# Six-axis robot arm, 20 kg

## Who needs it
Ceramics and metalworking plants that load machines, move parts and spray glaze. They run their robots themselves and repair them with their own fitters. We plan 400 arms a year.

## Performance
- Payload 20 kg, with its centre of mass up to 80 mm in front of the tool face and 50 mm off centre
- 600 N downward at the tool face in a hard stop
- Reach 1,723 mm from axis 1 to the wrist centre
- Repeatability ±0.1 mm

| Axis | Travel | Speed |
|---|---|---|
| 1 | ±180° | 170°/s |
| 2 | 65° back, 145° forward of upright | 165°/s |
| 3 | 175° up, 75° down from square to the lower arm | 170°/s |
| 4 | ±180° | 360°/s |
| 5 | ±135° | 360°/s |
| 6 | ±360° | 600°/s |

## Size and surroundings
- Mass up to 270 kg
- Base within 600 x 600 mm, supply plugs excluded
- 0 to 45 °C, dust, splashes and water-based glaze mist; no flammable solvents
- No loose cables between elbow and tool

## Must fit
- Tools to ISO 9409-1-50-4-M6
- Existing floor plates: four M16 on a 390 mm square
- Our six-axis cabinet, 400 V, whose leads end in MIL-DTL-5015 plugs, sizes 32 and 28

## Upkeep
- Any motor can be changed without taking the arm apart
- Each axis can be zeroed again without measuring equipment
- Positions survive a year with the cabinet off
- Lubricant can be renewed from outside
- A cell builder can add mechanical limits to axes 1 to 3

# The design

## What full stretch asks of the shoulder

With the arm level, the payload hangs 1.78 m from axis 2: 196 N x 1.78 m = 349 N·m. I estimate the moving arm at 75 kg, which adds about 540 N·m. Axis 2 must therefore hold about 890 N·m. A 1,000 N·m reducer leaves 110 N·m, equal to 14 kg at the elbow or 7 kg at the wrist. That small reserve decides where the motors sit and which castings are aluminium. Because the 75 kg is an estimate, the arm's weight and centre must be taken from the model before release: a fifth more than the 540 N·m uses the reserve up.

At the wrist, the payload's centre lies 224 mm from axis 5: 196 x 0.224 = 44 N·m, or about 47 with the hand's own weight.

## Where the motors go

| Choice | Taken | Alternative | Why it loses |
|---|---|---|---|
| Drive of axis 3 | Motor and reducer on the elbow axis | Both at the shoulder, with a parallel link | Saves about 11 kg x 9.81 x 0.78 m = 84 N·m, but a single link has dead points 180° apart and the axis needs 250° |
| Drives of axes 5 and 6 | At the elbow, with two shafts through the forearm | Motors at the wrist | Two motors of 2.9 kg add 88 N·m at axis 2 instead of roughly half that; an 80 mm frame doesn't fit the forearm's 70 mm bore, and plugs would stand in the spray |
| Axis 1 | Motor beside a hollow reducer | Motor on the axis | Seven cables would have to wind round the outside through 360° |
| Weight of the arm | Carried by axis 2 | Gas spring | The estimated 890 N·m is within the reducer's rating, and a spring is one more thing to repair |

The link lengths are 170, 780, 140 and 760 mm. Reach is 170 + 780 + √(140² + 760²) = 1,723 mm.

## Six drives

| Axis | Ratio | Motor gives, N·m | Drive rated, N·m | Load, N·m | Motor rpm at full speed |
|---|---|---|---|---|---|
| 1 | 126 | 1,197 | 900 | acceleration only | 3,570 |
| 2 | 141 | 1,340 | 1,000 | 890 | 3,880 |
| 3 | 126 | 504 | 400 | about 280 | 3,570 |
| 4 | 75 | 180 | 76 | 47 | 4,500 |
| 5 | 75 | 180 | 51 | 47 | 4,500 |
| 6 | 36.1 | 87 | 33 | 10 | 3,610 |

The motors may run at 5,000 rpm. The brake of axis 2 holds 16 x 141 = 2,256 N·m at the joint.

Axes 1 to 3 use sealed cycloidal reducers whose own bearings carry the joints. Axes 4 to 6 use strain-wave units of 50 to 1. The gear pairs stand before these units, so their play is divided by 50: 0.1 mm at a wheel's 36 mm radius becomes about 0.01 mm at the payload.

## Getting two drives through the wrist

A tube drives axis 5, and a 14.3 mm bar inside it drives axis 6. The bar's drive crosses axis 5 on bevel gears, then runs through spur gears of 54, 30 and 26 teeth in one cheek of the hand. They step the speed up. Without that step, 600°/s would ask 7,500 rpm of motor 6.

Aluminium grows more than steel: 11 x 10⁻⁶ x 519 mm x 45 K = 0.26 mm between the tube's bearings. The neck bearing locates the tube; in the forearm hub's bearing it can slide 3 mm either way.

## The forearm's bearing sets the acceleration

In a hard stop, 600 N acts 0.73 m in front of reducer 4's bearing. That is 437 N·m, about 500 with the forearm's weight, against 580 allowed. If the payload, at its own centre, and the forearm were all loaded with three times their weight, the bearing would see about 650 N·m, and axis 5 would need 140 N·m against its peak of 127. The controller must therefore hold the loading to about 2.3 times the weight, which keeps the bearing near 500 N·m.

The forearm itself is lightly loaded. At its 61 mm neck, with 6 mm of wall, 600 N x 0.30 m over 13,000 mm³ gives 14 MPa; even untreated, A356 yields only at about 80 MPa.

## Iron below, aluminium above

Base, turntable and lower arm are ductile iron, for stiffness. From the elbow outward, iron would weigh about 2.6 times as much as aluminium and use up axis 2's reserve. At 400 a year, sand patterns suit these large hollow shapes. They ask for 1.5° of draft in general, 3 mm of stock on machined faces, and openings that hold the cores.

| Pieces | Material | Process |
|---|---|---|
| Base, turntable, lower arm | Ductile iron | Sand cast, milled |
| Elbow housing, forearm, wrist body, tilting housing | Aluminium A356 | Sand cast, milled |
| Motor plate, side cover | Aluminium 6061-T6 | Milled |
| Forearm hub, neck sleeve, bearing cartridge, drum cover | Aluminium 6061-T6 | Turned |
| Spur gears | 42CrMo4 | Turned, hobbed, hardened |
| Pegs | 42CrMo4 | Turned |
| Drive shafts | Hardened shaft steel | Ends turned, ground and milled |
| Cable tube, trunnion, cross shafts, idler pin, washers, tool flange | Steel C45 | Turned |
| Cable box, its walls and lid, harness bracket | Stainless 304 | Laser cut; box and bracket bent; walls welded in |
| Foot pads, connector plate, battery cover, hub caps, zero marks | Steel S235 | Laser cut |
| Rim block | Steel S235 | Milled |
| Gaskets | NBR | Cut from sheet |
| Cable liners | PA6 | Injection moulded |
| Trunk holders | PA12 | Printed |
| Battery board | FR4 | Etched, assembled |

Motors, reducers, bevel gears, bearings, seals and connectors are bought.

## Cables inside the joints

The harness rises through axis 1, and three of its seven cables enter the lower arm along axis 2 and leave it along axis 3. All seven fill 38% of a liner's narrow end, 45 mm wide. The trunks are gripped on both sides of each joint, by the inlets' cable clamps below axis 1 and by grommets everywhere else, so the free length between takes the twist: 345° a metre at most, of the 360° allowed. The cables must therefore be laid to their drawn lengths, with each joint in the middle of its travel. Hub caps in halves and a slotted bracket let the trunks be laid in with their connectors on. The leads of motors 1 and 2 get their plugs once they are through axis 1. No cable runs along the forearm.

## Assembly and repair

The turntable and reducer 1 go onto the base first, followed by motors 1 and 2 and the lower arm. The wrist is built on the bench and joined to the forearm and elbow. The complete upper arm then goes onto the lower arm, and the harness follows.

Each motor withdraws with its pinion or input gear. For example, the 60 mm pinion of axis 1 passes a 66 mm bore, and the 51 mm wrist pinions pass 56 mm bores. The pinions of axes 4 and 5 also slide through the teeth of the wheels nearer the motor plate, so brakes may have to be released to line the teeth up. The arm must be propped first, because the brake leaves with the motor. Setting pins of 8 mm, or 4 mm on axis 6, find each zero.

## Check against the brief

| Target | Verdict |
|---|---|
| 20 kg at the stated offset | Not yet shown: tightest on axis 5, 47 of 51 N·m, then axis 2, 890 of 1,000, both on estimated weights; if the model weighs more, the hand or lower arm must be lightened |
| 600 N hard stop | Reducer 4 takes the force at the tool face, 500 of 580 N·m; stops on the brakes, wrist bearings and castings to be tested |
| Reach 1,723 mm | Met |
| Repeatability ±0.1 mm | To be tested |
| Speeds | Met by motor speed; to be run loaded |
| Travels | To be tested; 2 mm is left between neck and hand at 135° |
| Mass 270 kg | Open: 220 kg by design, about 240 with the ribs at the shoulder hub and under the turntable; both are estimates until the pieces are summed |
| Base 600 x 600 mm | Met: 517 x 490 with inlets |
| 0 to 45 °C, mist, splashes | To be tested; motor plugs stand in the open, so their sealing class must be fixed in the order |
| No loose cables between elbow and tool | Met |
| Tool, floor and cabinet interfaces | Tool and floor met: four M6 on a 50 mm circle, four M16 on a 390 mm square. The cabinet's shells fit, but the buyer must confirm inserts of 35 and 37 poles; the cabinet also needs a separate 6 mm² earth lead to the base |
| Motor change | Met, with the arm propped |
| Zeroing | Met, by setting pins |
| Positions for a year | A 2,400 mAh cell on the battery board would do: 2,400 mAh / 0.1 mA = 24,000 h, against 8,760 h; cell and holder must still be added to the model |
| Lubricant from outside | Met, by nipples and plugs |
| Added limits | Met: threads and lugs are there, but no stops are fitted |
| 400 a year | The processes suit it; capacity for 2,800 castings a year to be confirmed |

Three weak spots remain:
- The lower arm's shoulder hub may see up to 160 MPa at axis 1's peak torque. This estimate needs a strain-gauge test. Ductile iron 400-15 yields at 250 MPa but bears only about 120 MPa in fatigue at a notch, so a fatigue sum must first settle the grade, the web and its ribs.
- Changing the wrist means removing the motor plate and two wheels first.
- Reducer 3 is doweled to its housing as a pair, so a new reducer needs fresh dowel holes in the housing, drilled and reamed through its flange at the repair.

design.py (build123d, millimetres) builds the pieces and their assembly, and ends with product, the parts list, where each made piece names the folder of its shop programs. Its other words: bodies: what moves as one, the first standing still; joins: how the copies of a body hold; joints: a tree, each at 0 in the pose drawn; couples: gears, screws, belts and cables; cables: drawn only; order: each copy with the way it comes from, and how far; show: about six seconds of the product at work; stands: false if it is held, hung or bolted down; mounted: what a wall, door or bench holds; yearly: how many are made in a year; spec: the ratings, loads, sizes and flows of such a product; drives: what moves each axis; tools: tool points with their payload. Part 1 of 5:

FILE: design.py
"""Six-axis industrial arm: 20 kg payload, 1,723 mm reach."""
import math
from bisect import bisect
from collections import namedtuple
from functools import cache
from itertools import accumulate

from build123d import *


# ------------------------------------------------------------------ axes and pose
SHOULDER_X, SHOULDER_Z = 170, 504  # axis 2 from axis 1 and from the floor
ARM_LENGTH = 780  # axis 2 to axis 3
ELBOW_OFFSET = 140  # axis 3 to the forearm's line
FOREARM_LENGTH = 760  # on to the wrist centre
SWING, LEAN, RISE, TILT = 8, 33, 30, 45  # base against turntable, lower arm from upright, forearm from level, hand from forearm

BASE = Rot(0, 0, SWING)
TABLE = Location()
ARM = Pos(SHOULDER_X, 0, SHOULDER_Z) * Rot(0, -LEAN, 0)  # z runs up the lower arm
FORE = ARM * Pos(0, 0, ARM_LENGTH) * Rot(0, LEAN - RISE, 0) * Pos(0, 0, ELBOW_OFFSET)  # x is axis 4
WRIST = FORE * Pos(FOREARM_LENGTH, 0, 0)  # y is axis 5
HAND = WRIST * Rot(0, -TILT, 0)  # x is axis 6
UPRIGHT = Plane((0, 0, 0), (0, 0, 1), (0, 1, 0))  # for a lofted body that runs along z and is parted across y

# ------------------------------------------------------------------ shop standards
PITCH = {3: 0.5, 4: 0.7, 5: 0.8, 6: 1, 8: 1.25, 10: 1.5, 12: 1.75, 16: 2}
TAP_DRILL = {3: 2.5, 4: 3.3, 5: 4.2, 6: 5, 8: 6.8, 10: 8.5, 12: 10.2}
CLEARANCE = {3: 3.4, 4: 4.5, 5: 5.5, 6: 6.6, 8: 9, 10: 11, 12: 13.5, 16: 17.5}
COUNTERBORE = {3: 6.5, 4: 8, 5: 10, 6: 11, 8: 15}
HEAD = {3: (5.5, 2.5), 4: (7, 3), 5: (8.5, 4), 6: (10, 5), 8: (13, 6), 10: (16, 8), 12: (18, 10), 16: (24, 14)}  # ISO 4762: head, key
LOCK_NUTS = {4: (7, 3.2, 5), 5: (8, 4.7, 6.2)}  # ISO 10511: across flats, the hexagon's height, the whole height
KEY = {3: (3, 1.8), 4: (4, 2.5), 6: (6, 3.5), 8: (7, 4)}  # DIN 6885, by width: height, depth in the shaft
DRAFT, STOCK = 1.5, 3  # of sand castings
PRESS, FIT, SHAFT_FIT = 0.02, 0.006, 0.01  # interference of a press fit, of a small ball bearing's seat (k5, K7), and of its ring on the solid drive shafts (m5)
SLIP, EASY = 0.04, 0.1  # play of a spigot in a bored and in a milled seat, taken off the shaft
BOND = 0.04  # play of a seat that is set in retaining compound
SLIDE = 0.02  # play of a keyed hub that goes on by hand, taken off the shaft
FLOAT = 0.01  # play of the ring by which a bearing floats
SHIM = 0.5  # behind a mitre gear; its thickness is chosen at assembly to set the mesh
LEAD_IN = 0.5
EDGE_BREAK = 0.3  # of the open edges round a milled face; it is in the programs, and is not drawn
BACKLASH = 0.1
ZERO_PIN = 8  # the setting pin that finds an axis' zero, through a reamed hole into a hole or slot of the next link
Circlip = namedtuple("Circlip", "thick groove slot lug back hole wide gap")
CIRCLIPS = {10: Circlip(1, 9.6, 1.1, 3.3, 1.8, 1.5, 3, 2.4), 25: Circlip(1.2, 23.9, 1.3, 4.4, 3, 2, 4, 4.2)}  # DIN 471, by shaft
PORT_SCREW, PORT_PITCH, PORT_PLUG, PORT_SKIN = 10, 1, 8, 2  # a grease port's thread and pitch (DIN 158), the length of its taper plug (DIN 906), and how far the cast skin may stand over that

# Machined features. Each lies on a face, a plane whose z points out of the metal.
Holes = namedtuple("Holes", "face points kind size depth sunk fine", defaults=[0, 0])  # kind: tap, through tap, clear, drill, ream; fine: the pitch of a fine thread
Bore = namedtuple("Bore", "face steps")  # steps: (diameter, depth), narrowing
Flat = namedtuple("Flat", "face shape height")  # clears a circle or an outline down to the face
Undercut = namedtuple("Undercut", "face inner outer height")  # clears the back of a flange
Turned = namedtuple("Turned", "start outer inner", defaults=[()])  # lands: (diameter, up to z); a cone: (from, to, up to z)
Spur = namedtuple("Spur", "module teeth start end")
Keyway = namedtuple("Keyway", "width shaft start end")


def up(z, x=0, y=0):
    return Plane((x, y, z), (1, 0, 0), (0, 0, 1))


def down(z, x=0, y=0):
    return Plane((x, y, z), (1, 0, 0), (0, 0, -1))


def near(y, x=0, z=0):
    return Plane((x, y, z), (1, 0, 0), (0, -1, 0))


def far(y, x=0, z=0):
    return Plane((x, y, z), (1, 0, 0), (0, 1, 0))


def fore(x, y=0, z=0):
    return Plane((x, y, z), (0, 1, 0), (1, 0, 0))


def aft(x, y=0, z=0):
    return Plane((x, y, z), (0, 1, 0), (-1, 0, 0))


def radial(radius, angle, z):
    """Looks outward from the z axis."""
    return Plane((*polar(radius, angle), z), (0, 0, 1), (*polar(1, angle), 0))


def polar(radius, angle):
    return radius * math.cos(math.radians(angle)), radius * math.sin(math.radians(angle))


def ring(circle, count, start=None):
    """Evenly spaced points on a bolt circle; without a start they straddle the x axis."""
    return [polar(circle / 2, (180 / count if start is None else start) + 360 * k / count) for k in range(count)]


def corners(x, y):
    return [(x, y), (-x, y), (-x, -y), (x, -y)]


def oblong(x0, y0, x1, y1, radius=0):
    return [(x0, y0, radius), (x1, y0, radius), (x1, y1, radius), (x0, y1, radius)]


def quarters(points):
    """An outline's first quarter, turned to all four."""
    return [(x * c - y * s, x * s + y * c, *r) for c, s in ((1, 0), (0, 1), (-1, 0), (0, -1)) for x, y, *r in points]


def flipped(points):
    """The same points, seen from the other side."""
    return [(x, -y, *r) for x, y, *r in points]


def tips(gear):
    return gear.module * (gear.teeth + 2)


def thread_depth(size, engaged):
    return engaged + 2 * PITCH[size]


def circlip_groove(shaft, face):
    """The circlip lies on the face, against the hub that it holds."""
    return Undercut(face, CIRCLIPS[shaft].groove, shaft + 2, CIRCLIPS[shaft].slot)


def port(face, length=0):
    """A drilled grease passage and the thread at its mouth; without a length, a thread through a wall."""
    mouth, deep = face.offset(PORT_SKIN), PORT_SKIN + PORT_PLUG + 4
    if not length:
        return [Holes(mouth, [(0, 0)], "through tap", PORT_SCREW, deep, fine=PORT_PITCH)]
    return [Holes(mouth, [(0, 0)], "drill", PORT_SCREW - PORT_PITCH, PORT_SKIN + length), Holes(mouth, [(0, 0)], "tap", PORT_SCREW, deep, fine=PORT_PITCH)]


# ------------------------------------------------------------------ bought drive units, after catalogue units of their class
Motor = namedtuple("Motor", "name frame corner length flange pilot circle screw shaft reach key tapped plugs seal")  # the shaft's oil seal: outside, width
LARGE_MOTOR = Motor("Large motor", 164, 43, 235, 16, 130, 190, 10, 28, 58, 8, 8, 25, (45, 7))
ELBOW_MOTOR = Motor("Elbow motor", 110, 30, 178, 12, 95, 130, 8, 19, 40, 6, 6, 17, (35, 5))
WRIST_MOTOR = Motor("Wrist motor", 80, 24, 185, 8, 70, 90, 5, 19, 35, 6, 5, 15, (35, 5))
PILOT_HEIGHT, SHAFT_COLLAR = 3, (6, 4)  # the shaft's shoulder: so much thicker than the shaft, so far from the flange
SCALLOP = (0.25, 0.035)  # radius and depth of the hollow in each corner, as parts of the frame
SOCKET_BACK, SOCKET_RISE, SOCKET_NOSE, PLUG_LENGTH = 18, 19, 17, 62  # M23 angled sockets and their plugs
INSERTS = {"power": (8, 2, 90, 21), "encoder": (12, 1, 210, 17)}  # pins, their diameter, the key's angle, the plug's cable clamp

# z = 0 is the carrier's output face; the case's flange lies from "head" (under the screw heads) to "seat"; the ratio is that against the case, which carries the motor
Cycloid = namedtuple("Cycloid", "carrier length case low flange head seat circle count screw out_circle out_count out_screw out_thread ratio")
REDUCER_1 = Cycloid(176, 70, 199, 8, 250, 22, 48, 228, 14, 10, 142, 9, 12, 26, 36.75)
REDUCER_2 = Cycloid(150, 74, 170, 14, 208, 22, 46, 190, 16, 8, 118, 12, 10, 21, 141)
REDUCER_3 = Cycloid(112, 62, 128, 8, 160, 18, 38, 145, 16, 6, 88, 12, 8, 17, 126)
# z = 0 is the flange's seat; the body lies "depth" below it and the output face "out" above it
Wave = namedtuple("Wave", "body depth flange thick circle count screw out out_d out_circle out_count out_screw ratio")
REDUCER_4 = Wave(115, 32.5, 147, 11, 132, 12, 5, 25, 97, 72, 12, 5, 50)
REDUCER_5 = Wave(85, 20, 110, 10, 100, 12, 4, 26, 68, 54, 8, 5, 50)
REDUCER_6 = Wave(70, 16, 92, 9, 82, 12, 3, 22, 56, 42, 8, 4, 50)
RACE_DEPTH, RACE_WIDTH = 3.5, 9  # the units' own output bearings lie half in each part
WAVE_STEP = 4  # the output stands so far out of the housing
CORD, GROOVE_DEPTH, GROOVE_WIDTH, OUTPUT_4_SEAL = 2, 1.55, 2.8, 52  # O-rings in the units' faces

# ------------------------------------------------------------------ base
PLATE_HALF, PLATE_CORNER, PLATE_TOP, PLATE_SKIN = 245, 70, 35, 9
PEDESTAL = [(207, PLATE_TOP, 10), (177, 125, 200), (170, 215, 3)]  # radius, height, blend
PEDESTAL_ROOM = [(216, 20), (216, PLATE_TOP - PLATE_SKIN), (196, PLATE_TOP - PLATE_SKIN, 22), (168, 123, 200), (164, 163, 10)]  # the wall keeps its thickness round the foot
WELL_R, DECK_UNDER, DECK_TOP = 153, 163, 176  # the well that holds reducer 1
CARRIER_1_Z = 180
BOX_REAR, BOX_TOP, BOX_HALF = -260, 122, (168, 114)  # connector box: half widths at the floor and at the top
NOTCH_COUNT, NOTCH_Z, NOTCH_WIDTH, NOTCH_R = 16, 190, 34, 160
NOTCH_ANGLES = [360 * (k + 0.5) / NOTCH_COUNT for k in range(NOTCH_COUNT)]
FOOT_FROM, PAD_FROM, PAD_Z, PAD_T = 150, 163, 31, 4.76
ANCHOR, PAD_PIN = 195, 222  # floor bolts; dowel holes and threads beside them
ANCHOR_HEAD = (24, 10)  # ISO 4017 M16: across flats, height
PANEL_X, PANEL_Z, PANEL_HALF, PANEL_T = -246, 68, (104, 43), 4.76  # connector plate
GASKET_T, GASKET_SET, WINDOW_HALF = 1.5, 1.25, (88, 29)
PANEL_POINTS = [*corners(95, 35), *corners(32, 35)]
TUBE_D, TUBE_BORE, TUBE_SEAT, TUBE_FLANGE, TUBE_TOP = 60, 50.8, 64, 96, 312  # cable tube
TUBE_POINTS = ring(82, 4)
LINER_D, LINER_WALL, LINER_LENGTH, LINER_DRAFT, BELL_D, BELL_HEIGHT = 50.7, 2.2, 76, 0.5, 58, 3.5  # a nylon liner with a rounded mouth in each end of the tube
HATCH_Y, HATCH_Z, HATCH_HALF, HATCH_WINDOW, HATCH_POINTS = 220, 80, (53, 38), (35, 28), corners(46, 31)  # the battery's own hatch
OUTLET_1_ANGLE, OUTLET_1_Z = 100, 170.5  # old grease leaves from under reducer 1, through the deck
ZERO_1_XY = polar(161, 112.5)  # the setting pin of axis 1

BASE_FOOT = Flat(down(0), oblong(-300, -300, 300, 300), 10)
BASE_RELIEFS = [Flat(down(5), quarters(oblong(218, -120, 262, 120, 10))[4 * k:4 * k + 4], 10) for k in (0, 1, 3)]
BASE_PADS = [Flat(up(PAD_Z), quarters(oblong(PAD_FROM, PAD_FROM, 262, 262, 20))[4 * k:4 * k + 4], 10) for k in range(4)]
BASE_UNDER = Flat(down(DECK_UNDER - 1), 190, 10)
BASE_SEAT = Bore(up(CARRIER_1_Z + 5), [(REDUCER_1.carrier, 5), (TUBE_SEAT, 28)])
BASE_SEAT_FACE = Flat(BASE_SEAT.face, 210, 6)
BASE_REBATE = Flat(aft(PANEL_X, 0, PANEL_Z), oblong(-PANEL_HALF[0] - 1, -PANEL_HALF[1] - 1, PANEL_HALF[0] + 1, PANEL_HALF[1] + 1, 8), 16)
BASE_WINDOW = Flat(aft(PANEL_X + 18, 0, PANEL_Z), oblong(-WINDOW_HALF[0], -WINDOW_HALF[1], *WINDOW_HALF, 10), 18)
ANCHOR_HOLES = Holes(BASE_FOOT.face, corners(ANCHOR, ANCHOR), "clear", 16, PLATE_TOP)
FOOT_PINS = Holes(BASE_FOOT.face, quarters([(PAD_PIN, ANCHOR)]), "ream", 10, PLATE_TOP)
# Four eye bolts DIN 580 M12 in these threads lift the robot, with the arm folded back between the slings; on the floor, screws in them level it
FOOT_JACKS = Holes(BASE_FOOT.face, quarters([(ANCHOR, PAD_PIN)]), "through tap", 12, PLATE_TOP)
CARRIER_1_HOLES = Holes(BASE_UNDER.face, ring(REDUCER_1.out_circle, REDUCER_1.out_count, 0), "clear", REDUCER_1.out_screw, 18)
TUBE_TAPS = Holes(BASE_UNDER.face, TUBE_POINTS, "tap", 5, 10)
EARTH_X, EARTH_LUG = -86, (10, 1.7, 18, 5.5, 3.8)  # ring terminal: palm's width and thickness, reach, barrel, its bore
EARTH_TAP = Holes(BASE_UNDER.face, [(EARTH_X, 0)], "tap", 6, 12)
BASE_POST_TAP = Holes(BASE_UNDER.face, [polar(-EARTH_X, 140)], "tap", 5, 10)  # for the clip that grips the arm's earth lead before axis 1
PANEL_TAPS = Holes(BASE_REBATE.face, PANEL_POINTS, "through tap", 5, 16)
OUTER_EARTH_FACE = Flat(aft(BOX_REAR + 4, 124, 50), oblong(-9, -9, 9, 27, 8), 6)  # for the protective earth from the cabinet
OUTER_EARTH_TAP = Holes(OUTER_EARTH_FACE.face, [(0, 0)], "tap", 6, 12)
HATCH_FACE = Flat(far(HATCH_Y, 0, HATCH_Z), oblong(-68, -52, 68, HATCH_HALF[1] + 2, 10), 8)
HATCH_OPENING = Flat(HATCH_FACE.face.offset(-16), oblong(-HATCH_WINDOW[0], -HATCH_WINDOW[1], *HATCH_WINDOW, 10), 16)
HATCH_TAPS = Holes(HATCH_FACE.face, HATCH_POINTS, "tap", 5, thread_depth(5, 8))
SUMP_1 = Flat(up(OUTLET_1_Z - 4.5, *polar(41, OUTLET_1_ANGLE)), 20, CARRIER_1_Z - OUTLET_1_Z + 4.5)
OUTLET_1_MOUTH = Holes(radial(175, OUTLET_1_ANGLE, OUTLET_1_Z), [(0, 0)], "drill", 14, 8)
OUTLET_1 = port(radial(165, OUTLET_1_ANGLE, OUTLET_1_Z), 116)
ZERO_1_SEAT = Holes(up(PEDESTAL[-1][1]), [ZERO_1_XY], "ream", ZERO_PIN, 12)
# A user who limits axis 1 screws stop blocks into the notches, where the turntable's dog meets them: threads
STOP_1_TAPS = [Holes(radial(NOTCH_R, angle, NOTCH_Z + 15), [(0, 0)], "through tap", 10, 9) for angle in NOTCH_ANGLES]

CABLE_TUBE = Turned(-6, [(TUBE_FLANGE, 0), (TUBE_SEAT - SLIP, 16), (TUBE_D, TUBE_TOP - DECK_UNDER + 1)], [(TUBE_BORE, TUBE_TOP - DECK_UNDER + 1)])
TUBE_HOLES = Holes(down(-6), TUBE_POINTS, "clear", 5, 6)
# the plate's own z points out of the base
Inlet = namedtuple("Inlet", "at barrel nose flange square screw")  # MIL-DTL-5015 box receptacles, shells 32 and 28
INLETS = {"Power": Inlet(52, 47.6, 50.8, 57.2, 44.45, 4), "Signal": Inlet(-26, 41.3, 44.45, 50.8, 39.7, 3)}
INLET_FLANGE, INLET_DEPTH = 4, 52  # its backshell's clamp grips the harness this far behind the flange
EARTH_BAR_AT, EARTH_BAR, EARTH_BAR_POINTS = -70, (14, 52, 10), [(0, -21), (0, 21)]
BOARD_SIZE, BOARD_CORNER, BOARD_T, BOARD_POINTS, BOARD_PLUG, STANDOFF = (62, 50), 3, 1.6, corners(27, 21), (17, -11), 10
PANEL_HOLES = Holes(up(PANEL_T), PANEL_POINTS, "clear", 5, PANEL_T)
INLET_TAPS = [Holes(up(PANEL_T), [(i.at + x, y) for x, y in corners(i.square / 2, i.square / 2)], "through tap", i.screw, PANEL_T) for i in INLETS.values()]
EARTH_BAR_HOLES = Holes(up(PANEL_T, EARTH_BAR_AT), EARTH_BAR_POINTS, "clear", 5, PANEL_T)
HATCH_HOLES = Holes(up(PANEL_T), HATCH_POINTS, "clear", 5, PANEL_T)
STANDOFF_HOLES = Holes(up(PANEL_T), BOARD_POINTS, "clear", 3, PANEL_T)
BOARD_HOLES = Holes(up(BOARD_T), BOARD_POINTS, "drill", 3.2, BOARD_T)
CELL_AT = (-26, 7)  # the plus pin of the cell's holder
HOLDER_HOLES = Holes(up(BOARD_T, *CELL_AT), [(2.75, 6), (49.25, -6)], "drill", 2.65, BOARD_T)

# ------------------------------------------------------------------ turntable and axis 1
RIM_R, RIM_Z, TABLE_TOP = 204, (229, 256), 308
DISC = [(RIM_R - 1, RIM_Z[0]), (RIM_R, RIM_Z[0] + 1), (RIM_R, RIM_Z[1], 4), (190, 263, 5), (187, 293, 12), (60, 301, 4), (56, TABLE_TOP, 2)]
DISC_ROOM = [(124, 210), (125, 252, 6), (110, 264, 8), (110, 288, 8), (179, 285, 8), (180, 257, 4), (194, 249, 4), (195, 210)]
CASE_1_Z = CARRIER_1_Z + REDUCER_1.seat
CENTRE_GEAR_Z = 258
CENTRE_TEETH, PINION_1_TEETH = Spur(2, 96, 0, 18), Spur(2, 28, 0, 22)
MOTOR_1_ANGLE, MOTOR_1_Z, MOTOR_1_PAD = -112, 378, 18
MOTOR_1_XY = polar(CENTRE_TEETH.module * (CENTRE_TEETH.teeth + PINION_1_TEETH.teeth) / 2, MOTOR_1_ANGLE)
RING_R, RING_WALL, RING_Y = 153, 12, (-12, 88)  # the shoulder's ring wall
RING_FEET = ((62, 280), (172, 250))
MOTOR_2_Y, SHOULDER_WALL, CARRIER_2_Y = 45, (47, 58), 140
CASE_2_Y = CARRIER_2_Y - REDUCER_2.seat
CABLE_WINDOW, WINDOW_RIM = oblong(88, 308, 140, 342, 14), oblong(58, 290, 154, 356, 24)
FOOT_RIBS, FOOT_RIB_Z = ((-22, -6), (28, 42), (66, 88)), 231  # under the disc, from reducer 1's wall to the rim, where the shoulder stands on it
# Each leg spreads into the disc like a root, the front one along the rim: height, rear and front face, near and far edge, fullness of the far and near half
REAR_FOOT = [(292, 32, 94, -44, 118, (2.5, 2.2)), (304, 43, 80, -26, 102, (4, 3)), (322, 46, 69, -16, 93, (6, 4)), (355, 44.5, 59.5, -12.5, 88.5, (7, 5)), (390, 41, 48, -8, 82, (7, 5))]
FRONT_FOOT = [(250, 122, 200, -100, 110, (2, 1.9)), (275, 130, 203, -86, 106, (2.4, 2.1)), (293, 150, 210, -66, 102, (3.2, 2.4)), (305, 175, 217, -47, 98, (4.5, 2.8)),
              (320, 196, 227, -31, 94, (6, 3.2)), (345, 221, 244, -19, 90, (7, 4)), (375, 248, 265, -13, 87, (8, 5)), (405, 275, 283, -8, 82, (8, 5))]
ZERO_2_R, RING_LUG_Y = 168, (64, 112)
STOP_2_ANGLES, STOP_2_R = (-74, 152), 200  # from upright: lugs that a buffer on the lower arm would meet
RING_LUGS = [*((angle, STOP_2_R) for angle in STOP_2_ANGLES), (0, RING_R + 14)]  # those, and a low boss on the ring's top
DOG = oblong(-20, 176, 20, 196, 4)  # meets the stop blocks of axis 1
POSTS = {"Long": (-105, -2, 297, 50), "Short": (36, 132, 295, 25)}  # carry the clips of motor 1's and motor 2's leads: place and height
CLIP_BAND, CLIP_WIDTH, CLIP_FOOT, CLIP_REACH = 2.3, 12, 1.6, 8.5
BAR_Y, BAR_Z, BAR_SIZE = -200, 250, (165, 19, 9.5)
BAR_POINTS = [(-68, 0), (0, 0), (68, 0)]
PEG_X, PEG_Z, PEG_LUG = 202, 235, 18  # the pegs, and the depth of their lugs under the rim
BRACKET_X, BRACKET_Y, BRACKET_Z, BRACKET_SIZE = -140, 45, 298, (72, 42, 124)  # harness bracket: width, foot, height
BRACKET_POINTS, BRACKET_EYE, BRACKET_SLOT, BRACKET_T, BRACKET_BEND = [(-8, 27), (22, 27)], 94, 18, 4.76, 5

TABLE_UNDER = Flat(down(CASE_1_Z), 300, 10)
TABLE_BORE = Bore(TABLE_UNDER.face, [(REDUCER_1.case, 51), (100, 62.5), (94, 64), (80 - PRESS, 72), (TUBE_D + 4, 84)])
CASE_1_TAPS = Holes(TABLE_UNDER.face, ring(REDUCER_1.circle, REDUCER_1.count, -MOTOR_1_ANGLE + 180 / REDUCER_1.count), "tap", REDUCER_1.screw, thread_depth(10, 14))
MOTOR_1_FACE = Flat(up(MOTOR_1_Z, *MOTOR_1_XY), oblong(-110, -110, 110, 95, 10), 8)
MOTOR_1_BORE = Bore(MOTOR_1_FACE.face, [(LARGE_MOTOR.pilot, 14), (66, 124)])
MOTOR_1_TAPS = Holes(MOTOR_1_FACE.face, ring(LARGE_MOTOR.circle, 4), "through tap", LARGE_MOTOR.screw, MOTOR_1_PAD + 3)
NIPPLE_1_SPOT, HOSE_SPOT = Flat(up(297, 62, -62), 20, 8), Flat(up(291, 128, -92), 30, 10)
NIPPLE_1_TAP = Holes(NIPPLE_1_SPOT.face, [(0, 0)], "through tap", 6, 21)
VENT_1_SPOT = Flat(up(297, -62, 62), 22, 8)  # air leaves here at the first filling
VENT_1_TAP = Holes(VENT_1_SPOT.face, [(0, 0)], "through tap", PORT_SCREW, 16, fine=PORT_PITCH)
HOSE_TAP = Holes(HOSE_SPOT.face, [(0, 0)], "through tap", 12, 20)  # for a user's hose carrier; no lifting point
PAD_FACE = Flat(up(301), oblong(74, -80, 140, -27, 9), 6)
PAD_TAPS = Holes(PAD_FACE.face, [(98, -66), (116, -46)], "through tap", 5, 16)  # for a user's cable clips
POST_SPOTS = [Flat(up(z, x, y), 18, 8) for x, y, z, _ in POSTS.values()]
POST_TAPS = [Holes(spot.face, [(0, 0)], "tap", 5, 10) for spot in POST_SPOTS]
CLIP_FACE = Flat(aft(SHOULDER_X - RING_R + 1.5, 15, SHOULDER_Z), oblong(-10, -30, 10, 30, 8), 4)
CLIP_TAP = Holes(CLIP_FACE.face, [(0, 0)], "through tap", 5, RING_WALL + 1)
ZERO_1_HOLE = Holes(up(295), [ZERO_1_XY], "ream", ZERO_PIN, 42)
ZERO_2_HOLE = Holes(far(RING_LUG_Y[1], SHOULDER_X, SHOULDER_Z), [polar(ZERO_2_R, -90 - LEAN)], "ream", ZERO_PIN, RING_LUG_Y[1] - RING_LUG_Y[0] + 3)
MOTOR_2_FACE = Flat(near(MOTOR_2_Y, SHOULDER_X, SHOULDER_Z), oblong(-92, -92, 92, 92, 12), 5)
MOTOR_2_BORE = Bore(MOTOR_2_FACE.face, [(LARGE_MOTOR.pilot, 15)])
MOTOR_2_TAPS = Holes(MOTOR_2_FACE.face, ring(LARGE_MOTOR.circle, 4), "tap", LARGE_MOTOR.screw, thread_depth(10, 14))
NIPPLE_2_SPOT = Flat(near(SHOULDER_WALL[0] + 2, SHOULDER_X, SHOULDER_Z - 97), 16, 8)
NIPPLE_2_TAP = Holes(NIPPLE_2_SPOT.face, [(0, 0)], "through tap", 6, 12)
CASE_2_FACE = Flat(far(CASE_2_Y, SHOULDER_X, SHOULDER_Z), 270, 8)
CASE_2_BORE = Bore(CASE_2_FACE.face, [(REDUCER_2.case, 24)])
CASE_2_TAPS = Holes(CASE_2_FACE.face, ring(REDUCER_2.circle, REDUCER_2.count), "tap", REDUCER_2.screw, thread_depth(8, 11))
BAR_FACE = Flat(near(BAR_Y, 0, BAR_Z), oblong(-120, -45, 120, 45), 8)
BAR_TAPS = Holes(BAR_FACE.face, BAR_POINTS, "tap", 6, 11)
BRACKET_FACE = Flat(up(BRACKET_Z, BRACKET_X, BRACKET_Y), oblong(-60, -64, 52, 54, 16), 6)
BRACKET_TAPS = Holes(BRACKET_FACE.face, BRACKET_POINTS, "through tap", 6, 15)
BRACKET_HOLES = Holes(up(BRACKET_T), BRACKET_POINTS, "clear", 6, BRACKET_T)
PEG_FLATS = [Flat(face, oblong(-50, -30, 50, 30), 10) for face in (aft(-PEG_X, 0, PEG_Z), fore(PEG_X, 0, PEG_Z))]
PEG_TAPS = [Holes(flat.face, [(0, 0)], "through tap", 10, PEG_LUG) for flat in PEG_FLATS]

SLEEVE_1 = (116, 72, 100, 6)  # reducer 1's input sleeve: outside, bore, bolt circle, screws
CENTRE_GEAR = Turned(-3, [(124, 0), (tips(CENTRE_TEETH), 18), (86, 22), (80 + PRESS, 32)], [(SLEEVE_1[0], 0), (68, 32)])
CENTRE_GEAR_HOLES = Holes(up(18), ring(SLEEVE_1[2], SLEEVE_1[3]), "clear", 6, 18, 7)
# Every pinion is drawn against its motor shaft's shoulder by a washer and a screw in the shaft's end, which stops 1 short of the washer
PINION_1_Z = 256
PINION_1_END, PINION_1_SEAT = MOTOR_1_Z - SHAFT_COLLAR[1] - PINION_1_Z, MOTOR_1_Z - LARGE_MOTOR.reach - 1 - PINION_1_Z
PINION_1 = Turned(0, [(tips(PINION_1_TEETH), 22), (44, PINION_1_END)], [(36, PINION_1_SEAT), (LARGE_MOTOR.shaft, PINION_1_END)])
LARGE_WASHER = Turned(0, [(34, 5)], [(CLEARANCE[LARGE_MOTOR.tapped], 5)])
PINION_1_KEYWAY = Keyway(LARGE_MOTOR.key, LARGE_MOTOR.shaft, PINION_1_SEAT, PINION_1_END)
BAR_HOLES = Holes(up(BAR_SIZE[2]), BAR_POINTS, "clear", 6, BAR_SIZE[2], 6.4)
LONG_PEG = Turned(-16, [(10, -3), (7.6, 0), (14, 50)])
SHORT_PEG = Turned(-16, [(10, -3), (7.6, 0), (40, 6), (22, 28)])


def peg_flats(peg):
    """Spanner flats at a peg's end."""
    diameter, end = peg.outer[-1]
    return [Flat(up(end - 8), oblong(-20, side * (diameter - 3) / 2, 20, side * 25), 9) for side in (1, -1)]


# ------------------------------------------------------------------ lower arm
ARM_PARTING, ARM_WALL = 160, 6
# along, rear edge, front edge, near face, far face
ARM_ROWS = [(s, x0, x1, y0, y1, 6, ARM_PARTING) for s, x0, x1, y0, y1 in (
    (-140, -140, 140, 130, 236), (8, -139, 140, 130, 236), (120, -104, 122, 130, 236), (210, -84, 108, 127, 232), (300, -73, 96, 121, 224),
    (400, -68, 87, 114, 213), (500, -67, 83, 107, 202), (600, -73, 84, 103, 193), (700, -85, 91, 102, 190), (775, -97, 97, 102, 190), (877, -97, 97, 102, 190))]
ARM_ENDS = dict(start=(140, "z"), end=(97, "z"), at=UPRIGHT)
CARRIER_3_Y = 104
Hub = namedtuple("Hub", "along reducer face seat web cap pad opening cap_d")
SHOULDER_HUB = Hub(0, REDUCER_2, 127.5, CARRIER_2_Y, 158, 238, 184, 148, 184)
ELBOW_HUB = Hub(ARM_LENGTH, REDUCER_3, 100, CARRIER_3_Y, 120, 192, 144, 112, 144)
HUBS = (SHOULDER_HUB, ELBOW_HUB)
CAP_T, CAP_GAP, GROMMET_HOLE, GROMMET_LIP = 2.66, 0.3, 40, 2.2
TRUNKS = {"Power": (16, -8), "Signal": (12, 10)}  # the two cables to the elbow: diameter, place in a grommet
EARTH_D, EARTH_WAY = 5, (2, 13)  # and the earth lead beside them
HUB_RIBS, HUB_RIB_T = (30, 90, 150, 210, 270, 330), 8  # tie the shoulder hub to both walls and the sides: angles from the arm's line
OUTLET_ANGLES, OUTLET_R = (150, 0), (140, 100)  # old grease of reducers 2 and 3 leaves through the webs, at the arm's two ends
HOLDERS = [(230, 229), (620, 191)]  # hold the trunks off the walls: along the arm, and the seat of the screw's head
HOLDER_WALL, HOLDER_SIZE, HOLDER_REACH = 11, (44, 16, 50), 42
LUG_ALONG, LUG_Y, MARK_Y = 197, 117, 96
MARK_PAD = [(-62, -104, 8), (-66, -134, 8), (0, -150, 120), (66, -134, 8), (62, -104, 8), (0, -112, 120)]  # from axis 3
HUB_FACES = [Flat(near(h.face, 0, h.along), h.pad + 4, 6) for h in HUBS]
HUB_BORES = [Bore(near(h.face, 0, h.along), [(h.reducer.carrier, h.seat - h.face)]) for h in HUBS]
HUB_WEBS = [Flat(far(h.web, 0, h.along), h.opening - 4, 6) for h in HUBS]
CAP_FACES = [Flat(far(h.cap, 0, h.along), h.cap_d + 6, 6) for h in HUBS]
CARRIER_HOLES = [Holes(far(h.web, 0, h.along), ring(h.reducer.out_circle, h.reducer.out_count), "clear", h.reducer.out_screw, h.web - h.seat) for h in HUBS]
SUMP_REACH = 29
SUMPS = [Flat(near(h.web - 4.5, 0, h.along).rotated((0, angle, 0)), oblong(-11, -11, 11, SUMP_REACH, 10), h.web - 4.5 - h.seat) for h, angle in zip(HUBS, OUTLET_ANGLES)]
OUTLETS = [port(Plane((x, (h.seat + h.web) / 2, h.along + z), (0, 1, 0), (x, 0, z)), r + 3 - SUMP_REACH) for h, r, angle in zip(HUBS, OUTLET_R, OUTLET_ANGLES) for z, x in [polar(r, angle)]]
ARM_EARTH_TAPS = [Holes(web.face, [spot], "tap", 6, 10) for web, spot in zip(HUB_WEBS, ((-20, 8), (-20, -16)))]
HOLDER_SPOTS = [Flat(far(y, 0, along), 16, 6) for along, y in HOLDERS]
HOLDER_SCREW_HOLES = [Holes(spot.face, [(0, 0)], "clear", 6, HOLDER_WALL + 1) for spot in HOLDER_SPOTS]
NUT_M6, HOLDER_NUT_Z = (10, 5.2), 6  # ISO 4032: across flats, height; it lies in a slot of the holder
CAP_HOLES = [Holes(up(CAP_T), ring(h.cap_d - 16, 8), "clear", 5, CAP_T) for h in HUBS]
CAP_TAPS = [Holes(face.face, holes.points, "through tap", 5, 14) for face, holes in zip(CAP_FACES, CAP_HOLES)]
LUG_FACE = Flat(near(LUG_Y, 0, LUG_ALONG), 76, 6)
LUG_TAP = Holes(LUG_FACE.face, [(0, 6)], "through tap", 8, 24)
ZERO_2_SLOT = Flat(near(LUG_Y + 3), oblong(-ZERO_PIN / 2, ZERO_2_R - 8, ZERO_PIN / 2, ZERO_2_R + 19, 3.5), 3)
MARK_FACE = Flat(near(MARK_Y, 0, ARM_LENGTH), oblong(-90, -170, 90, -88, 10), 6)
MARK_TAPS = Holes(MARK_FACE.face, [polar(133, -90 + a) for a in (-24, -6, 11, 25)], "through tap", 6, 20)  # for a stop block that a user may add to axis 3
ZERO_3_R = 118
ZERO_3_SLOT = Flat(near(MARK_Y + 3, 0, ARM_LENGTH), oblong(-ZERO_PIN / 2, -ZERO_3_R - 24, ZERO_PIN / 2, 10 - ZERO_3_R, 3.5), 3)
DRAINS = Holes(near(SHOULDER_HUB.face), [polar(116, -90 + a) for a in (-60, 0, 60)], "drill", TAP_DRILL[8], 28)  # at the arm's low end
DRAIN_BOSS, DRAIN_BOSS_Y = 14, 236  # flat bosses on the far wall, where the drill starts and a fixture screw's head sits
# in line with all these in the far wall, for the fixture's screws
FAR_HOLES = [Holes(far(y, 0, along), flipped(h.points), "drill", TAP_DRILL.get(h.size, h.size), depth)
             for h, y, along, depth in ((DRAINS, DRAIN_BOSS_Y, 0, 30), (LUG_TAP, 234, LUG_ALONG, 16), (MARK_TAPS, 193, ARM_LENGTH, 16))]

# ------------------------------------------------------------------ elbow: axes 3 and 4, and the drives of 5 and 6
AXIS_3 = -ELBOW_OFFSET
CASE_HALF, CASE_REAR, CASE_FRONT, CASE_ROOM = 89, 72, 140, 74  # the gear case
CASE_MOUTH = [(-CASE_ROOM, -CASE_ROOM, 24), (CASE_ROOM, -CASE_ROOM, 24), (CASE_ROOM, 12, 12), (36, 22, 12), (16, 42, 12), (-12, 42, 10), (-12, CASE_ROOM, 20), (-CASE_ROOM, CASE_ROOM, 24)]
DRUM_R, DRUM_TOP, MOTOR_3_Y = 101, -54, -2
CASE_3_Y = CARRIER_3_Y - REDUCER_3.seat
REDUCER_4_X, PLATE_T = 160, 14
MOTOR_X = CASE_REAR - PLATE_T
WHEEL_TEETH = Spur(1.5, 48, 0, 12)  # all three pairs
PINION_COUNT, PINION_X, PINION_SEAT = 32, MOTOR_X + SHAFT_COLLAR[1], WRIST_MOTOR.reach + 1 - SHAFT_COLLAR[1]
WHEEL_X = {4: 110.5, 5: 94, 6: 77}
MOTOR_RADIUS = WHEEL_TEETH.module * (WHEEL_TEETH.teeth + PINION_COUNT) / 2
MOTOR_POINTS = {4: polar(MOTOR_RADIUS, 135), 5: polar(MOTOR_RADIUS, -45), 6: polar(MOTOR_RADIUS, -135)}  # seen from behind
PLATE_OUTLINE = [(-CASE_HALF, -CASE_HALF, 7), (CASE_HALF, -CASE_HALF, 7), (CASE_HALF, 50, 7), (-3, 50, 8), (-3, CASE_HALF, 4), (-CASE_HALF, CASE_HALF, 7)]
PLATE_POINTS = [(-82, -82), (0, -82), (82, -82), (82, 0), (82, 42), (34, 40), (-82, 82), (-82, 0)]
PLATE_PINS = [(-82, 42), (42, -82)]
BOX_Z, BOX_POINTS = 96, [(x, y) for x in (78, 93) for y in (-20, 20)]
RIB = [(82, -196), (97, -186), (156, -80), (156, -60), (138, -60), (133, -88), (86, -172)]
MARK_4_Y, MARK_4_POINTS, MARK_4_DOWELS = -76, [(151, -7), (151, 7)], [(146.5, 0), (156, 0)]
ZERO_3_ANGLE, DRUM_LUG_Y = LEAN - RISE - 90, (44, 90)  # the lug on the drum that guides the setting pin of axis 3

ELBOW_REAR = Flat(aft(CASE_REAR), [(-120, -120), (120, -120), (120, 52), (-2.3, 52, 8), (-2.3, 110), (-120, 110)], 8)
PLATE_TAPS = Holes(ELBOW_REAR.face, PLATE_POINTS, "tap", 5, thread_depth(5, 11.5))
PLATE_PIN_HOLES = Holes(ELBOW_REAR.face, PLATE_PINS, "ream", 5 - PRESS, 10)
ELBOW_FRONT = Flat(fore(REDUCER_4_X), 200, 10)
REDUCER_4_BORE = Bore(ELBOW_FRONT.face, [(REDUCER_4.body, 36)])
REDUCER_4_TAPS = Holes(ELBOW_FRONT.face, ring(REDUCER_4.circle, REDUCER_4.count), "tap", REDUCER_4.screw, thread_depth(5, 14))
MOTOR_3_FACE = Flat(near(MOTOR_3_Y, 0, AXIS_3), oblong(-72, -72, 66, 72, 10), 5)
MOTOR_3_BORE = Bore(MOTOR_3_FACE.face, [(ELBOW_MOTOR.pilot, 17)])
MOTOR_3_TAPS = Holes(MOTOR_3_FACE.face, ring(ELBOW_MOTOR.circle, 4), "tap", ELBOW_MOTOR.screw, thread_depth(8, 18))
NIPPLE_3_SPOT = Flat(near(2, 0, AXIS_3 - 69), 16, 6)
NIPPLE_3_TAP = Holes(NIPPLE_3_SPOT.face, [(0, 0)], "through tap", 6, 14)
CASE_3_FACE = Flat(far(CASE_3_Y, 0, AXIS_3), REDUCER_3.flange + 6, 8)
CASE_3_BORE = Bore(CASE_3_FACE.face, [(REDUCER_3.case, 26)])
CASE_3_TAPS = Holes(CASE_3_FACE.face, ring(REDUCER_3.circle, REDUCER_3.count), "tap", REDUCER_3.screw, thread_depth(6, 15))
# Two dowels keep the case from turning in a hard stop. With the reducer screwed down on its spigot, their holes are drilled and reamed
# through those in its flange, and housing and reducer are marked as a pair
CASE_3_PINS = Holes(CASE_3_FACE.face, ring(148, 2, 0), "ream", 8 - PRESS, 12.5)
FILLER_BOSS, FILLER_Y = 26, -CASE_HALF - 1.5
FILLER_TAPS = Holes(near(FILLER_Y), [(96, 46), (96, -62)], "through tap", PORT_SCREW, 19.5, fine=PORT_PITCH)
FILLER_SPOTS = [Flat(near(FILLER_Y, x, z), FILLER_BOSS + 3, 4) for x, z in FILLER_TAPS.points]
MARK_4_FACE = Flat(near(MARK_4_Y), oblong(CASE_FRONT + 1.5, -30, 185, 30, 7), 8)
MARK_4_TAPS = Holes(MARK_4_FACE.face, MARK_4_POINTS, "tap", 4, thread_depth(4, 9.5))
MARK_4_PINS = Holes(MARK_4_FACE.face, MARK_4_DOWELS, "ream", 3 - PRESS, 5.5)
ZERO_3_HOLE = Holes(far(DRUM_LUG_Y[1], 0, AXIS_3), [polar(ZERO_3_R, -ZERO_3_ANGLE)], "ream", ZERO_PIN, DRUM_LUG_Y[1] - DRUM_LUG_Y[0] + 3)
BUFFER_3_TAP = Holes(far(56), [(131, 148)], "tap", 8, thread_depth(8, 16))
ELBOW_EARTH_FACE = Flat(near(-2, 84, -112), oblong(-11, -27, 11, 11, 7.5), 4)
ELBOW_EARTH_TAP = Holes(ELBOW_EARTH_FACE.face, [(0, 0)], "tap", 6, 14)
BOX_FACE = Flat(up(BOX_Z), oblong(30, -70, 150, 70), 8)
BOX_TAPS = Holes(BOX_FACE.face, BOX_POINTS, "tap", 5, thread_depth(5, 11.5))
BOX_EARTH_TAP = Holes(BOX_FACE.face, [(85.5, -33)], "tap", 6, 14)

# the motor plate's own z points back, from the gear case's face
PLATE_HOLES = Holes(up(PLATE_T), PLATE_POINTS, "clear", 5, PLATE_T, 5.5)
PLATE_PILOTS = [Bore(up(PLATE_T, *at), [(WRIST_MOTOR.pilot, 5), (56, PLATE_T + 1)]) for at in MOTOR_POINTS.values()]  # past its pilot, a bore only clears the pinion
PLATE_CORD, PLATE_GROOVE, PLATE_LAND = 1.5, (2, 1.15), 3  # the O-ring round the gear case's mouth, its groove's width and depth, and how far its middle lies from the mouth
PLATE_MOTOR_TAPS = Holes(up(PLATE_T), [(x + u, y + v) for x, y in MOTOR_POINTS.values() for u, v in ring(WRIST_MOTOR.circle, 4)], "tap", WRIST_MOTOR.screw, thread_depth(5, 8))
PLATE_POST_TAP = Holes(up(PLATE_T), [(70, 15)], "tap", 5, 8.5)  # for the clip that holds motor 5's power lead off the lower arm; it ends short of the O-ring's groove
PLATE_BEARING = Bore(down(0), [(19 + BOND, 5), (15, 7)])  # the inner shaft's rear bearing is bonded, for the motors warm the plate
PLATE_PIN_SEATS = Holes(down(0), flipped(PLATE_PINS), "ream", 5 + PRESS, 8)
PLATE_JACKS = Holes(up(PLATE_T), [(-82, 22), (82, -22)], "through tap", 5, PLATE_T)  # two screws lift the plate off its dowels

PINION_TEETH = {k: Spur(WHEEL_TEETH.module, PINION_COUNT, x - 1 - PINION_X, x + 13 - PINION_X) for k, x in WHEEL_X.items()}
PINIONS = {k: Turned(0, [(36, t.start), (tips(t), t.end)], [(WRIST_MOTOR.shaft, PINION_SEAT), (26, t.end)]) if t.end > PINION_SEAT else
           Turned(0, [(36, t.start), (tips(t), t.end), (36, PINION_SEAT)], [(WRIST_MOTOR.shaft, PINION_SEAT)]) for k, t in PINION_TEETH.items()}
PINION_KEYWAY = Keyway(WRIST_MOTOR.key, WRIST_MOTOR.shaft, 0, PINION_SEAT)
SMALL_WASHER = Turned(0, [(25, 3)], [(CLEARANCE[WRIST_MOTOR.tapped], 3)])
INPUT_4 = (54, 36, 45, 6, -39.5)  # reducer 4's hollow input: outside, bore, bolt circle, screws, end
GEAR_HUB, PULLER_POINTS = 18, ring(32, 2)  # of axis 6's keyed gears; the two that are bonded have threads for a puller
WHEELS = {4: Turned(0, [(tips(WHEEL_TEETH), 12)], [(34, 10), (INPUT_4[0], 12)]), 5: Turned(0, [(tips(WHEEL_TEETH), 12)], [(25, 12)]), 6: Turned(-2, [(GEAR_HUB, 0), (tips(WHEEL_TEETH), 12)], [(10, 12)])}
WHEEL_KEYWAYS = {5: Keyway(4, 25, 0, 12), 6: Keyway(3, 10, WHEELS[6].start, 12)}
WHEEL_6_TAPS = Holes(down(0), PULLER_POINTS, "through tap", 4, 12)
WHEEL_4_HOLES = Holes(down(0), ring(INPUT_4[2], INPUT_4[3]), "clear", 4, 10, 4.5)

BOX_T, BOX_BEND, BOX_X, BOX_HALF_Y, BOX_HEIGHT, BOX_LIP = CAP_T, 3, (16, 108), 45, 74, 18  # the cable box, from its floor
BOX_MIDDLE, ENTRY_Z, ENTRY_SIZE, ENTRY_WINDOW = sum(BOX_X) / 2, 42, (78, 50, 6), (56, 30)
ENTRY_POINTS, TRUNK_X = corners(33, 19), 77  # the harness comes in at the front, where the lower arm doesn't reach with axis 3 fully up
LID_POINTS, LID_HALF = corners((BOX_X[1] - BOX_X[0]) / 2 + 11.5, 32), ((BOX_X[1] - BOX_X[0]) / 2 + BOX_LIP, BOX_HALF_Y)
BLOCK_POINTS, BLOCK_HALF = [(36, 0), (56, 0)], 8
LEAD_POINTS = {k: BOX_MIDDLE + u for k, u in ((5, -19.5), (6, -6.5), (4, 6.5), (3, 19.5))}  # where each motor's two leads leave
FLOOR_HOLES = [Holes(up(BOX_T), BOX_POINTS, "clear", 5, BOX_T), Holes(down(0), BLOCK_POINTS, "clear", 4, BOX_T), Holes(up(BOX_T), BOX_EARTH_TAP.points, "clear", 6, BOX_T)]
WALL_Y = BOX_HALF_Y - 2  # the two end walls stand back in the channel, for the seam that is welded all round them
WALL_HOLES = Holes(up(BOX_T, BOX_MIDDLE, ENTRY_Z), ENTRY_POINTS, "clear", 4, BOX_T)
LIP_HOLES = Holes(up(BOX_HEIGHT, BOX_MIDDLE), LID_POINTS, "clear", 4, BOX_T)
BOX_CLIP_HOLE = Holes(aft(BOX_X[0], 28, 16), [(0, 0)], "clear", 5, BOX_T)  # for the clips of motor 5's two leads
LID_HOLES = Holes(up(BOX_T), LID_POINTS, "clear", 4, BOX_T)
ENTRY_HOLES = Holes(up(ENTRY_SIZE[2]), ENTRY_POINTS, "clear", 4, ENTRY_SIZE[2])
POWER_D, SIGNAL_D, LEAD_ROW = 9, 6.5, 6.5
EARTH_LEAD = (BOX_MIDDLE + 13, -1.5)  # where the earth lead leaves, between the two rows
MARK_SLOT = (3 + PRESS, 4)  # width and length: a zero mark takes one dowel in a hole and the other in a slot that points at it, so their distance may scatter
MARK_4_SIZE, MARK_4_X, MARK_4_PIN = (58, 30, 4.76), 143, 193
MARK_4_HOLES = Holes(up(MARK_4_SIZE[2]), MARK_4_POINTS, "clear", 4, MARK_4_SIZE[2])
MARK_4_REAMED = [Holes(MARK_4_HOLES.face, [spot], "ream", size, MARK_4_SIZE[2] + 1) for spot, size in ((MARK_4_DOWELS[0], MARK_SLOT[0]), ((MARK_4_PIN, 0), ZERO_PIN))]
MARK_4_SLOT = up(MARK_4_SIZE[2], *MARK_4_DOWELS[1])

# ------------------------------------------------------------------ forearm
HUB_X, FOREARM_X, COLLAR_X, COLLAR_HALF, COLLAR_T, NECK_R = REDUCER_4_X + REDUCER_4.out, 215, 637, 45, 20, 29
COLLAR_POINTS, COLLAR_PIN, FLANGE_T, FOREARM_SPIGOT = corners(33, 33), [(38, 0)], 17, 88

HUB_BEARING = (8, 15)  # it goes in from the front, as the shaft does later, and is bonded against a shoulder
FOREARM_HUB = Turned(-3, [(120, FOREARM_X - HUB_X), (FOREARM_SPIGOT - EASY, 33)], [(REDUCER_4.out_d, 0), (46, 2), (33, HUB_BEARING[0]), (37 + BOND, HUB_BEARING[1]), (38, 26), (40 - PRESS, 33)])
HUB_HOLES = Holes(up(33), ring(REDUCER_4.out_circle, REDUCER_4.out_count), "clear", REDUCER_4.out_screw, 33, 20)
FLANGE_POINTS, FLANGE_PIN = ring(104, 16), [(52, 0)]
HUB_TAPS = Holes(up(FOREARM_X - HUB_X), FLANGE_POINTS, "tap", 5, thread_depth(5, 13))
HUB_PIN = Holes(HUB_TAPS.face, FLANGE_PIN, "ream", 5 - PRESS, 10)
HUB_MARK = Holes(aft(-60, 0, MARK_4_PIN - HUB_X), [(0, 0)], "ream", ZERO_PIN, 6)
TUBE = [(42, 236, 3), (40.5, 330, 300), (40, 530, 200), (30.5, 598, 60), (31.5, 620)]  # radius, along, blend
TUBE_ROOM = [(35, 205), (34.5, 530, 150), (24.5, 596, 50), (24.5, 650)]
BOSS_X, BOSS_Z, SLEEVE_FLANGE = (325, 505), 49, (58, 5)
FOREARM_REAR = Flat(aft(FOREARM_X), 150, 10)
FOREARM_RECESS = Bore(FOREARM_REAR.face, [(FOREARM_SPIGOT, 3.5)])
FLANGE_BACK = Undercut(fore(FOREARM_X + FLANGE_T), 93, 130, 6)
FLANGE_HOLES = Holes(FOREARM_REAR.face, FLANGE_POINTS, "clear", 5, FLANGE_T)
FLANGE_PIN_SEAT = Holes(FOREARM_REAR.face, FLANGE_PIN, "ream", 5 + PRESS, 8)
FOREARM_FRONT = Flat(fore(COLLAR_X), 150, 10)
SLEEVE_RECESS = Bore(FOREARM_FRONT.face, [SLEEVE_FLANGE])
COLLAR_BACK = Undercut(aft(COLLAR_X - COLLAR_T), 76, 130, 6)
COLLAR_HOLES = Holes(FOREARM_FRONT.face, COLLAR_POINTS, "clear", 8, COLLAR_T)
COLLAR_PIN_HOLE = Holes(FOREARM_FRONT.face, COLLAR_PIN, "ream", 5 - PRESS, 10)
BOSS_FACES = [Flat(up(BOSS_Z, x), 40, 6) for x in BOSS_X]
BOSS_TAPS = Holes(up(BOSS_Z), [(x, 0) for x in BOSS_X], "tap", 6, 8)

# The two drive shafts, from the wrist centre back. Bar and tube are bought hardened, ground and straight within 0.1, and are not heated again; the gap between them is 1.6 a side.
# Their wheels go on by hand, over keys, and are held by circlips; that of axis 6 is bonded as well
SHAFT_BAR, SHAFT_TUBE, INNER_SEAL = 14.287, (28.575, 17.462), (14, 20, 3)
WHEEL_SEATS = {k: (FOREARM_LENGTH - WHEEL_X[k] - WHEEL_TEETH.end, FOREARM_LENGTH - WHEEL_X[k] - WHEELS[k].start) for k in (5, 6)}
OUTER_END, INNER_END = WHEEL_SEATS[5][1] + INNER_SEAL[2], FOREARM_LENGTH - CASE_REAR + 5
END_GAP = 3  # the neck's bearing locates the outer shaft; in the hub's it slides so far either way, and a cone leads it into the hub's seal
HUB_SEAT = (FOREARM_LENGTH - HUB_X - HUB_BEARING[1] - END_GAP, FOREARM_LENGTH - HUB_X - HUB_BEARING[0] + END_GAP)
OUTER_SHAFT = Turned(23, [(25 - SLIDE, 40.5), (25 + FIT, 48), (28, 62), (SHAFT_TUBE[0], HUB_SEAT[0] - 19), (28, HUB_SEAT[0] - 4), (28, 25 - FLOAT, HUB_SEAT[0]), (25 - FLOAT, HUB_SEAT[1]), (25 - SLIDE, OUTER_END)],
                     [(19 + BOND, 28), (SHAFT_TUBE[1], WHEEL_SEATS[5][1]), (INNER_SEAL[1] - PRESS, OUTER_END)])
INNER_SHAFT = Turned(11.7, [(10 - SLIDE, 22.5), (10 + SHAFT_FIT, 28), (12.5, 32), (SHAFT_BAR, WHEEL_SEATS[5][1] - 4), (INNER_SEAL[0], WHEEL_SEATS[6][0]), (10 - SLIDE, INNER_END)])
OUTER_KEYS = [Keyway(4, 25, 30, 40), Keyway(4, 25, WHEEL_SEATS[5][0] + 1, WHEEL_SEATS[5][1] - 1)]
INNER_KEYS = [Keyway(3, 10, 13.5, 21.5), Keyway(3, 10, WHEEL_SEATS[6][0] + 1, WHEEL_SEATS[6][1] - 1)]
OUTER_GROOVES = [circlip_groove(25, down(WHEEL_SEATS[5][0])), circlip_groove(25, up(WHEEL_SEATS[5][1]))]
INNER_GROOVE = circlip_groove(10, up(WHEEL_SEATS[6][1]))

# ------------------------------------------------------------------ wrist: axes 5 and 6
WRIST_REAR, NECK_BORE = COLLAR_X - FOREARM_LENGTH, 48
HEAD_R, BARREL_R, TRUNNION_Y, REDUCER_5_Y = 38, 56, -34, 55
TILT_RANGE, NOSE_R, NOSE_X, REDUCER_6_X = 135, 52, 108, 104
HOLLOW_R = NECK_R + 2  # of the hollows for the neck, with room for the scatter and the paint of two castings
CHEEK_Y, POCKET_Y, COVER_T, DRUM_Y, WRIST_DRUM_R = -66, -51, 6, 80, 65
Mitre = namedtuple("Mitre", "module teeth face bore key hub back")  # from the cones' apex
MITRE_5A, MITRE_5B = Mitre(1.5, 30, 8, 25, 4, 34, 40.5), Mitre(1.5, 30, 8, 12, 4, 28, 34)
MITRE_6, MITRE_NOSE = Mitre(1.5, 20, 6, 10, 3, 18, 22.5), Mitre(1.25, 20, 5, 10, 3, 18, 22.5)
MITRE_SHORT = MITRE_NOSE._replace(back=17.5)  # its mate on reducer 6
SPUR_WIDTH, IDLER_WIDTH = 9, 11
FIRST_TEETH, IDLER_TEETH, LAST_TEETH = Spur(1, 54, 0, SPUR_WIDTH), Spur(1, 30, 0, IDLER_WIDTH), Spur(1, 26, 0, SPUR_WIDTH)  # under the side cover
IDLER_X = FIRST_TEETH.module * (FIRST_TEETH.teeth + IDLER_TEETH.teeth) / 2
CROSS_X = IDLER_X + IDLER_TEETH.module * (IDLER_TEETH.teeth + LAST_TEETH.teeth) / 2  # so far out, the mitres' room keeps a wall of 4 to the hollows for the neck
SPUR_Y, MITRE_ROOM = 56, 29
TRUNNION_SPIGOT, TRUNNION_POINTS, TRUNNION_SEAL = 33, ring(41, 6, 0), 48  # its O-ring lies round the spigot and the screws
CHEEK_SEAL, CHEEK_BEARING, CHEEK_SEAT_Y = (50, 62, 5), (50, 65, 7), -42  # the step between the two
COVER_SHAPE, POCKET_SHAPE = (45, 49, 42), (33.5, CROSS_X, 16)  # radius at axis 5, distance to the other end, radius there
COVER_POINTS = [(x, side * z) for side in (1, -1) for x, z in (polar(39, 157.5), polar(39, 112.5), (10, 38.4), (35, 37), (60, 34.5), (78, 22.5))]
FORK = [(-90, -36), (41, -36, 3), (41, 18, 6), (59, 35, 6), (59, 57, 3), (-90, 57)]  # the room in which the wrist body turns
BRIDGE_ROWS = [(12, 30, 77, -62, 62, 5, 0), (42, 15, 77, -56, 56, 4, 0), (64, 2, 74, -48, 48, 3, 0), (83, -8, 62, -41, 41, 2.5, 0), (100, -14, 46, -30, 30, 2, 0)]
MARK_6_Y, MARK_6_SIZE, MARK_6_X, MARK_6_POINTS, MARK_6_DOWELS = -54, (29, 19, 2.66), 92, [(99, -4.5), (99, 4.5)], [(96, 0), (102, 0)]
ZERO_PIN_X, NECK_PAD_Y, ZERO_6_X, ZERO_6_PIN = -51, -31, 115, 4  # the setting pins of axes 5 and 6
CHEEK_LUG = (58, 168, 228)  # round the pin of axis 5: radius, from and to which angle

WRIST_JOINT = Flat(aft(WRIST_REAR), 150, 10)
WRIST_NECK = Bore(WRIST_JOINT.face, [(NECK_BORE, 108)])
NECK_LEAD, NECK_LEAD_ANGLE = 0.8, 30  # the cone that leads the neck sleeve's O-ring in
COLLAR_TAPS = Holes(WRIST_JOINT.face, COLLAR_POINTS, "through tap", 8, COLLAR_T)
COLLAR_PIN_SEAT = Holes(WRIST_JOINT.face, COLLAR_PIN, "ream", 5 + PRESS, 8)
NECK_PAD = Flat(near(NECK_PAD_Y), oblong(-80, -16, -30, 16, 6), 4)
MARK_5_SLOT = Flat(near(NECK_PAD_Y + 3), oblong(ZERO_PIN_X - 8, -ZERO_PIN / 2, ZERO_PIN_X + 8, ZERO_PIN / 2, 3.5), 3)  # takes the setting pin with the hand straight
MARK_5_TAP = Holes(NECK_PAD.face, [(ZERO_PIN_X - 13, 0)], "tap", 3, 4)
# Grease goes in under the head and leaves on top of it; with that plug shut it goes on through the spur gears and leaves at the nose
HEAD_PORTS = [*port(down(-HEAD_R)), *port(up(HEAD_R))]
TRUNNION_FACE = Flat(near(TRUNNION_Y), 90, 8)
TRUNNION_BORE = Bore(TRUNNION_FACE.face, [(TRUNNION_SPIGOT, 12)])
TRUNNION_TAPS = Holes(TRUNNION_FACE.face, TRUNNION_POINTS, "through tap", 4, 11)
REDUCER_5_FACE = Flat(far(REDUCER_5_Y), 130, 8)
REDUCER_5_BORE = Bore(REDUCER_5_FACE.face, [(REDUCER_5.body, REDUCER_5.depth + 0.5)])
REDUCER_5_TAPS = Holes(REDUCER_5_FACE.face, ring(REDUCER_5.circle, REDUCER_5.count), "tap", REDUCER_5.screw, thread_depth(4, 10))

CHEEK_FACE = Flat(near(CHEEK_Y), oblong(-70, -70, 120, 70), 8)
CHEEK_BORE = Bore(near(POCKET_Y), [(CHEEK_BEARING[1] + BOND, CHEEK_SEAT_Y - POCKET_Y), (CHEEK_SEAL[1] - PRESS, 17)])
CROSS_SEAT = Bore(near(POCKET_Y, CROSS_X), [(MITRE_ROOM, 43.5)])
IDLER_SEAT = Bore(near(POCKET_Y, IDLER_X), [(10, 10.5)])
COVER_TAPS = Holes(CHEEK_FACE.face, COVER_POINTS, "tap", 3, thread_depth(3, 6))
MARK_6_FACE = Flat(near(MARK_6_Y), oblong(MARK_6_X - 0.5, -22, 140, 22, 7), 6)
MARK_6_TAPS = Holes(MARK_6_FACE.face, MARK_6_POINTS, "tap", 3, thread_depth(3, 5.5))
MARK_6_PINS = Holes(MARK_6_FACE.face, MARK_6_DOWELS, "ream", 3 - PRESS, 5.5)
ZERO_PIN_HOLE = Holes(near(-58), [(ZERO_PIN_X, 0)], "ream", ZERO_PIN, 24)
LUG_5_TAPS = Holes(near(-52), [polar(51, a) for a in (201, 217)], "through tap", 3, 17)
NOSE_SPOT = Flat(far(57, 80), 16, 14)
NOSE_PORT = port(NOSE_SPOT.face, 45)
DRUM_FACE = Flat(far(DRUM_Y), 160, 8)
DRUM_BORE = Bore(DRUM_FACE.face, [(114, 24)])
DRUM_POINTS = ring(122, 12)
